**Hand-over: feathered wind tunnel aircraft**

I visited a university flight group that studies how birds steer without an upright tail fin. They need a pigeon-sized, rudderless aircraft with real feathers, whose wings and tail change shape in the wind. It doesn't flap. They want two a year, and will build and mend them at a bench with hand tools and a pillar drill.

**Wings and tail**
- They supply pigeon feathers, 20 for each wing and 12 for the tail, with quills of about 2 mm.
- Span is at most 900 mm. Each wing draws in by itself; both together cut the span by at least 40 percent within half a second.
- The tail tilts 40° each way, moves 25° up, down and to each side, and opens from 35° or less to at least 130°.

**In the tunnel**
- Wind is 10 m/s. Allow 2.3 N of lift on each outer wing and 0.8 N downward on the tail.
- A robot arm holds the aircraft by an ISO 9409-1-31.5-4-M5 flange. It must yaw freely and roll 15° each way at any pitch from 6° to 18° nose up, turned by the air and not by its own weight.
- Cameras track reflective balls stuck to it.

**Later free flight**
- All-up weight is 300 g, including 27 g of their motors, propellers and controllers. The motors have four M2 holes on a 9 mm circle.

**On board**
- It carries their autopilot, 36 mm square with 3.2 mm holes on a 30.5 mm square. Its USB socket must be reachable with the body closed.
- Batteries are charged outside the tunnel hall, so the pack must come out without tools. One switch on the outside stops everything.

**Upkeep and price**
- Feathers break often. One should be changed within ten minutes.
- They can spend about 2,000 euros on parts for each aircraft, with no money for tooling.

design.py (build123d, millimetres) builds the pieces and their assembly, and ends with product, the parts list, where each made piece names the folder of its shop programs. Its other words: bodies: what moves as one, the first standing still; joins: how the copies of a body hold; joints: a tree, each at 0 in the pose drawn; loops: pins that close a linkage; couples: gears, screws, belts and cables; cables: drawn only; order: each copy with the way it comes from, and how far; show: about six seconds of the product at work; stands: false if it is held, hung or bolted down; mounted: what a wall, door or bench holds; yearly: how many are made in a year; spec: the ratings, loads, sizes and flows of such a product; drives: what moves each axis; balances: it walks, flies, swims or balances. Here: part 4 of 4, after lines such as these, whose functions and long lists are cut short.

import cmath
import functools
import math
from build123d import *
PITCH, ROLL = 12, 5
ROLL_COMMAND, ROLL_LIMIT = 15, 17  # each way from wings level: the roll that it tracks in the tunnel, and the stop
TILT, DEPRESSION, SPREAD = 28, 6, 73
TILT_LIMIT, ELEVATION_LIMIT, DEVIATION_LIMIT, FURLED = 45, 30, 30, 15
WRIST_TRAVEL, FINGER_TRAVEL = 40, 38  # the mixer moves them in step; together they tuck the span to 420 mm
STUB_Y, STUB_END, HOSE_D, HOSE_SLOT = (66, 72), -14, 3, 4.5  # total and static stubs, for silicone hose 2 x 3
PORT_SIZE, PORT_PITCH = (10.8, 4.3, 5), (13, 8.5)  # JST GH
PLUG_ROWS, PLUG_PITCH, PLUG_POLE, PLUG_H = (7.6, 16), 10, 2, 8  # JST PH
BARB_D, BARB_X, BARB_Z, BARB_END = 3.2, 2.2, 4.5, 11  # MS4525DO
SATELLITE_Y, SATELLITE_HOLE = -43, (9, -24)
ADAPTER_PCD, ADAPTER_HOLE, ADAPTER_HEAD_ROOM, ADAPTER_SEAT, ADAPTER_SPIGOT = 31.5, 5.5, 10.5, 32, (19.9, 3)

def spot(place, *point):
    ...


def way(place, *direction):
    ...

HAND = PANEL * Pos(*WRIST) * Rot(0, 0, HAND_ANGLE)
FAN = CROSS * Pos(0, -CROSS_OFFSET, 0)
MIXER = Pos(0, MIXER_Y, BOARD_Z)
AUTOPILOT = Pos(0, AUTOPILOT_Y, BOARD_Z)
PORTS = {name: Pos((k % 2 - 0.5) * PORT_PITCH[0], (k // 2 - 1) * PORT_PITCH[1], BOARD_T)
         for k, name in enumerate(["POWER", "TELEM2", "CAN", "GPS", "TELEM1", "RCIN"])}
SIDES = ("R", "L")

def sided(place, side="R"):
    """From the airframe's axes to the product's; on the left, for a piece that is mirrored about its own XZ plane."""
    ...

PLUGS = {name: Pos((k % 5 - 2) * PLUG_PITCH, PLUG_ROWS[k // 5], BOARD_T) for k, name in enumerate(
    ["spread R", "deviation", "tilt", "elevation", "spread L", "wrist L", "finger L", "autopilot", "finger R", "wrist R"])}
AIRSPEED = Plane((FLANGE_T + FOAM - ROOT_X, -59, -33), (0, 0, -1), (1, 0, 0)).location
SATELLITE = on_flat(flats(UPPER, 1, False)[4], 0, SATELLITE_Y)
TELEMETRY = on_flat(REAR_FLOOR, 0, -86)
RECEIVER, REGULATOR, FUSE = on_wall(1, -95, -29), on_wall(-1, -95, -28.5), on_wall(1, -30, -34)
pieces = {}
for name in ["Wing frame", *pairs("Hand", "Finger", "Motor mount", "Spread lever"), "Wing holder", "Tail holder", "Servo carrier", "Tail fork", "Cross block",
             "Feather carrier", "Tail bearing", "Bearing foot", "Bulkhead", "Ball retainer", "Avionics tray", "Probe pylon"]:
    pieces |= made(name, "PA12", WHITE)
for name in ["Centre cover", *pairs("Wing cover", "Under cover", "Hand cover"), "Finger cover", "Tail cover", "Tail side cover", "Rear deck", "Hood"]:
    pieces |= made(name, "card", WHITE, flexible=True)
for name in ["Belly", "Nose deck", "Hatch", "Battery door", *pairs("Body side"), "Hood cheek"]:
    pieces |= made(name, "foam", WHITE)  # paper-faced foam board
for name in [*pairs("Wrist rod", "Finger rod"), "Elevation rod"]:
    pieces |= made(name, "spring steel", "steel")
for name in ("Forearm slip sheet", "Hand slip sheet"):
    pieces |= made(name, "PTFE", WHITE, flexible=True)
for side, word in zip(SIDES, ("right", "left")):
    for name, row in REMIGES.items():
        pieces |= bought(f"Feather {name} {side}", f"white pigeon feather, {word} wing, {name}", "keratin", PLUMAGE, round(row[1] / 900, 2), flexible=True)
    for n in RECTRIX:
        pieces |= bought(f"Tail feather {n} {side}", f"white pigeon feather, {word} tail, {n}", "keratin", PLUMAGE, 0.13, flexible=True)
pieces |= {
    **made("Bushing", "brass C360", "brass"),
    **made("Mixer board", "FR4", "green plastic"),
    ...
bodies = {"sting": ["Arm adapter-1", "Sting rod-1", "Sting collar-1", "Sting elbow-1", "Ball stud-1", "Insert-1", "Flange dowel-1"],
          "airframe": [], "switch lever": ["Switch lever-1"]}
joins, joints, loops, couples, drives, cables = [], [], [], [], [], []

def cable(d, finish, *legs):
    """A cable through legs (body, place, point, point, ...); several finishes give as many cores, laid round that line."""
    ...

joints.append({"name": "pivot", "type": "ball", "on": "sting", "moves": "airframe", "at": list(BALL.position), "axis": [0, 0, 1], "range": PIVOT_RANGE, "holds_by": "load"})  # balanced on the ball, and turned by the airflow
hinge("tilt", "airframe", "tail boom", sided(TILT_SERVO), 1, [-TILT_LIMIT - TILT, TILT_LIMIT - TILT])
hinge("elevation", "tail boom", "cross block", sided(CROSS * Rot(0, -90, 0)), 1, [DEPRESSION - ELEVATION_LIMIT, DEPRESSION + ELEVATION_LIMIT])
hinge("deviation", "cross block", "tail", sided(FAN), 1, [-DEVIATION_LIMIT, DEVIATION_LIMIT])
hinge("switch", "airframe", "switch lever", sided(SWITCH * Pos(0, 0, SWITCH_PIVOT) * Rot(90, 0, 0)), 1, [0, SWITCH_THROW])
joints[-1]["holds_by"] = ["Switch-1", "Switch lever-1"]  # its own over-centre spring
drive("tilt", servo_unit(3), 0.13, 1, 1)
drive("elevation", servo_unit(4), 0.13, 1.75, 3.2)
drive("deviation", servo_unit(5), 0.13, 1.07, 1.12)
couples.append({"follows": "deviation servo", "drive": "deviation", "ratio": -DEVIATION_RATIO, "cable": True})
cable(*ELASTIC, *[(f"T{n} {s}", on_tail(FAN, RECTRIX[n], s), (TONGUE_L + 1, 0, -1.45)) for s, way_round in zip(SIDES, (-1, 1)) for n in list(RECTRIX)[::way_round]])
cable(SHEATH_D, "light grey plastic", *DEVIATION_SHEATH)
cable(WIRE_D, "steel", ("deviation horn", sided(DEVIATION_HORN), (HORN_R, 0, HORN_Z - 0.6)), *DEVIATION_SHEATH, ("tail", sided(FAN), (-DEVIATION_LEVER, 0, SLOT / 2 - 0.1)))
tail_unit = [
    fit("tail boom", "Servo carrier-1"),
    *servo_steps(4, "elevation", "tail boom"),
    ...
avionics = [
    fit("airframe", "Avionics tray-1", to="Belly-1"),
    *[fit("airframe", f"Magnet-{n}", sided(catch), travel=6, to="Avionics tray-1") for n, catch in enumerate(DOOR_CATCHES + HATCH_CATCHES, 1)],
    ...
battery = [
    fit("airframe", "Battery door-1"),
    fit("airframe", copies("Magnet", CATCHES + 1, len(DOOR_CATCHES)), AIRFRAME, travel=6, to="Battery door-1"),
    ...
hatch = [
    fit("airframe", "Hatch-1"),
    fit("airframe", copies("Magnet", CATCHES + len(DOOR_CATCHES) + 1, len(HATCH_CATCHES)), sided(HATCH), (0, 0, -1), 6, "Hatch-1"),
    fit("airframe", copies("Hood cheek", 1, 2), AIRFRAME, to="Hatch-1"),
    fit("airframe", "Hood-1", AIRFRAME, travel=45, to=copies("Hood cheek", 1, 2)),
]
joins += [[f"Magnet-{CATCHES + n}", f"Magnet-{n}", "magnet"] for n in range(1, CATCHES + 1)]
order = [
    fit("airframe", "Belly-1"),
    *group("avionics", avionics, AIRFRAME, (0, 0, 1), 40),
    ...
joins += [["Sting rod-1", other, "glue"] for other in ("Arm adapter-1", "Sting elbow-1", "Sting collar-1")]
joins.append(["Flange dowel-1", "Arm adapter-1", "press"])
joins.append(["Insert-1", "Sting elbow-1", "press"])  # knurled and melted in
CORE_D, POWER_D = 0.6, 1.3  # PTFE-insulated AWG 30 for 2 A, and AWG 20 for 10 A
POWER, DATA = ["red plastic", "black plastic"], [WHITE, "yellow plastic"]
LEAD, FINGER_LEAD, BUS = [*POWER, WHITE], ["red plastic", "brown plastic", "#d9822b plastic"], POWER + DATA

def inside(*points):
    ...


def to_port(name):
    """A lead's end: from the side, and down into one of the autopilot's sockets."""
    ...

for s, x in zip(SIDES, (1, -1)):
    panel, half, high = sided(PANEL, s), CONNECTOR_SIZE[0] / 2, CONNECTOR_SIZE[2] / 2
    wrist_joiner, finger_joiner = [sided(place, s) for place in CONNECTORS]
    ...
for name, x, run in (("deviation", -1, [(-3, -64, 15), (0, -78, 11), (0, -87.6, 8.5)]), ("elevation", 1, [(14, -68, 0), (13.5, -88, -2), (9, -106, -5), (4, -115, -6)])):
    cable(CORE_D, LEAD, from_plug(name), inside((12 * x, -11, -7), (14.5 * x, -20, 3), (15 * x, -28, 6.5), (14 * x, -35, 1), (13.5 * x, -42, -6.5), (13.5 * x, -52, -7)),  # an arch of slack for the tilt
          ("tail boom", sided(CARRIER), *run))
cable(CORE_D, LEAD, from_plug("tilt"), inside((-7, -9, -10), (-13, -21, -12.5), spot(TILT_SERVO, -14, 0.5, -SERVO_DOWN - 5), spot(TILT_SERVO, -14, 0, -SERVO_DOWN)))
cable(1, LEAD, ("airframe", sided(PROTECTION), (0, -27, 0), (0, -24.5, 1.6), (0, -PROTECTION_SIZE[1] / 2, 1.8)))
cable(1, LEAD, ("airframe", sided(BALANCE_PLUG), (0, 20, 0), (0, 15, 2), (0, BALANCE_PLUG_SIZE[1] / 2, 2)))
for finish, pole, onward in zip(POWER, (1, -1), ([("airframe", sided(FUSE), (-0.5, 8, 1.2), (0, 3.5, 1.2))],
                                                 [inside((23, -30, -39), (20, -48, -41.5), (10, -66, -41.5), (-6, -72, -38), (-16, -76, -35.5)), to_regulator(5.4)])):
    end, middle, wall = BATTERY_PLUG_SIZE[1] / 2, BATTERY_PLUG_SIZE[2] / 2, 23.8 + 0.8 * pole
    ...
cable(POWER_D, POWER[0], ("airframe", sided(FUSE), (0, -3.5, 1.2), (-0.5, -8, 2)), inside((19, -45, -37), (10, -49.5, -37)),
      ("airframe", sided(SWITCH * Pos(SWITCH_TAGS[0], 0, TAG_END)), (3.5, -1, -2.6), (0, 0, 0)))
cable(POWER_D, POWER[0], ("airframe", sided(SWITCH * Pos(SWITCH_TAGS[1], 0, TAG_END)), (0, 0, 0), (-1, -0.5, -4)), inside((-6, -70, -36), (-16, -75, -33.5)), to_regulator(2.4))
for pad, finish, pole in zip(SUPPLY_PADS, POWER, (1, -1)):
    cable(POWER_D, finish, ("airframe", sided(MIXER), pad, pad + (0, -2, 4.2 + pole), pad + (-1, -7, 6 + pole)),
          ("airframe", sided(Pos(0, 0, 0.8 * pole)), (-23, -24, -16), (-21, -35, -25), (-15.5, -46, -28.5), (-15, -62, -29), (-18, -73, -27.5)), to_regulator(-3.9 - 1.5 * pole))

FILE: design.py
for cores, port, x in ((POWER, "POWER", PLUG_POLE), (DATA, "TELEM2", -PLUG_POLE)):
    start, end = spot(MIXER * PLUGS["autopilot"], x, -0.5, PLUG_H), spot(AUTOPILOT * PORTS[port], 0, 0, PORT_SIZE[2])
    cable(CORE_D, cores, inside(start, start + (0, 1.2, 2.5), (start + end) / 2 + (0, 0, 5.2), end + (0, -1, 3.5), end))
cable(CORE_D, LEAD, ("airframe", sided(RECEIVER), (1, 11, 2), (1, 16, 3)),
      inside((21, -62, -27.5), (21, -44, -27), (19, -29, -16), (16, -17, -10.6), (15.8, 4, -9.8), (16, 24, -9.5), (15.5, 39, -9)), to_port("RCIN"))
cable(CORE_D, BUS, ("airframe", sided(TELEMETRY), (-9, 9, 2), (-9.5, 14, 2.5)),
      inside((-12, -60, -40), (-14, -42, -37), (-18, -28, -22), (-17, -17, -11.5), (-15.8, 4, -9.6), (-16, 24, -9.3), (-15.5, 39, -9)), to_port("TELEM1"))
cable(CORE_D, BUS, ("airframe", sided(AIRSPEED), (0, -7, 5), (0.5, -6, 9)),
      inside((-13.5, -58, -34.5), (-12.5, -42, -33), (-16, -27, -22), (-15, -17, -11.5), (-14.2, 4, -9.6), (-14.2, 24, -9.3)), to_port("CAN"))
cable(CORE_D, BUS, ("airframe", sided(SATELLITE), (SATELLITE_HOLE[0], 15, 2.5), (SATELLITE_HOLE[0], 18, 1.5)),
      inside((*SATELLITE_HOLE, 12), (*SATELLITE_HOLE, 7.5), (9, -16, 2.8), (8, -9, -6), (5.5, 2, -8.5), (5.5, 19, -6.5), (12, 29, -8)), to_port("GPS"))
for x, y in zip((-BARB_X, BARB_X), STUB_Y):  # total and static pressure hoses, pushed over the barbs and stubs
    z = spot(AIRSPEED, x, 0, 0).Z
    cable(HOSE_D, "clear", ("airframe", sided(AIRSPEED), (x, BARB_END, BARB_Z), (x, BARB_END + 5, BARB_Z - 0.5)),
          inside((-23.6, -26, z), (-23.6, -12, z), (-23.6, 30, z), (-23.6, y - 22, z), (-19, y - 5, z), (-8, y, z + 2.5), (-0.5, y, STUB_END - 6), (0, y, STUB_END)))

TUCKED = {**{f"wrist {s}": -WRIST_TRAVEL for s in SIDES}, **{f"finger {s}": -FINGER_TRAVEL for s in SIDES}, **{f"spread {s}": FURLED - SPREAD for s in SIDES}}
# At 10 m/s: each outer wing at its greatest lift, and the tail in a pull-up
AIR_LOADS = [{"on": copy, "newtons": newtons, "way": list(way(place, 0, 0, sense)), "at": list(place.position)} for copy, newtons, sense, place in [
    *[(f"Hand {s}-1", 2.3, 1, sided(HAND * Pos(105, -30), s)) for s in SIDES], ("Feather carrier-1", 0.8, -1, sided(FAN * Pos(0, -80)))]]
product = {
    "name": "Flapping wing bird robot",
    "yearly": 2,
    "pieces": pieces,
    "bodies": bodies,
    "joins": joins,
    "joints": joints,
    "loops": loops,
    "couples": couples,
    "drives": drives,
    "cables": cables,
    "order": order,
    "show": [
        {"move": {**TUCKED, "tilt": -TILT, "elevation": DEPRESSION}, "seconds": 1.3},
        {"move": {joint: 0 for joint in TUCKED}, "seconds": 1.1},
        {"move": {"wrist R": -25, "finger R": -24, "tilt": -60, "deviation": 20, "pivot.tilt": ROLL_COMMAND - ROLL}, "seconds": 1.1},
        {"move": {"wrist R": 0, "finger R": 0, "wrist L": -25, "finger L": -24, "tilt": 4, "deviation": -20, "pivot.tilt": -ROLL_COMMAND - ROLL}, "seconds": 1.3},
        {"move": {"wrist L": 0, "finger L": 0, "tilt": -TILT, "deviation": 0, "elevation": 30, "pivot.tilt": 0}, "seconds": 0.9},
        {"move": {"tilt": 0, "elevation": 0}, "seconds": 0.8},
    ],
    "stands": False,
    "mounted": ["Arm adapter-1"],
    "balances": True,
    # 300 g in flight, less 27 g of motors, propellers and controllers, plus an estimated 230 g of sting
    "spec": {"grams": 503, "volts": 7.4, "loads": AIR_LOADS, "mates": [["Arm adapter-1", f"PCD {ADAPTER_PCD}"]]},
}
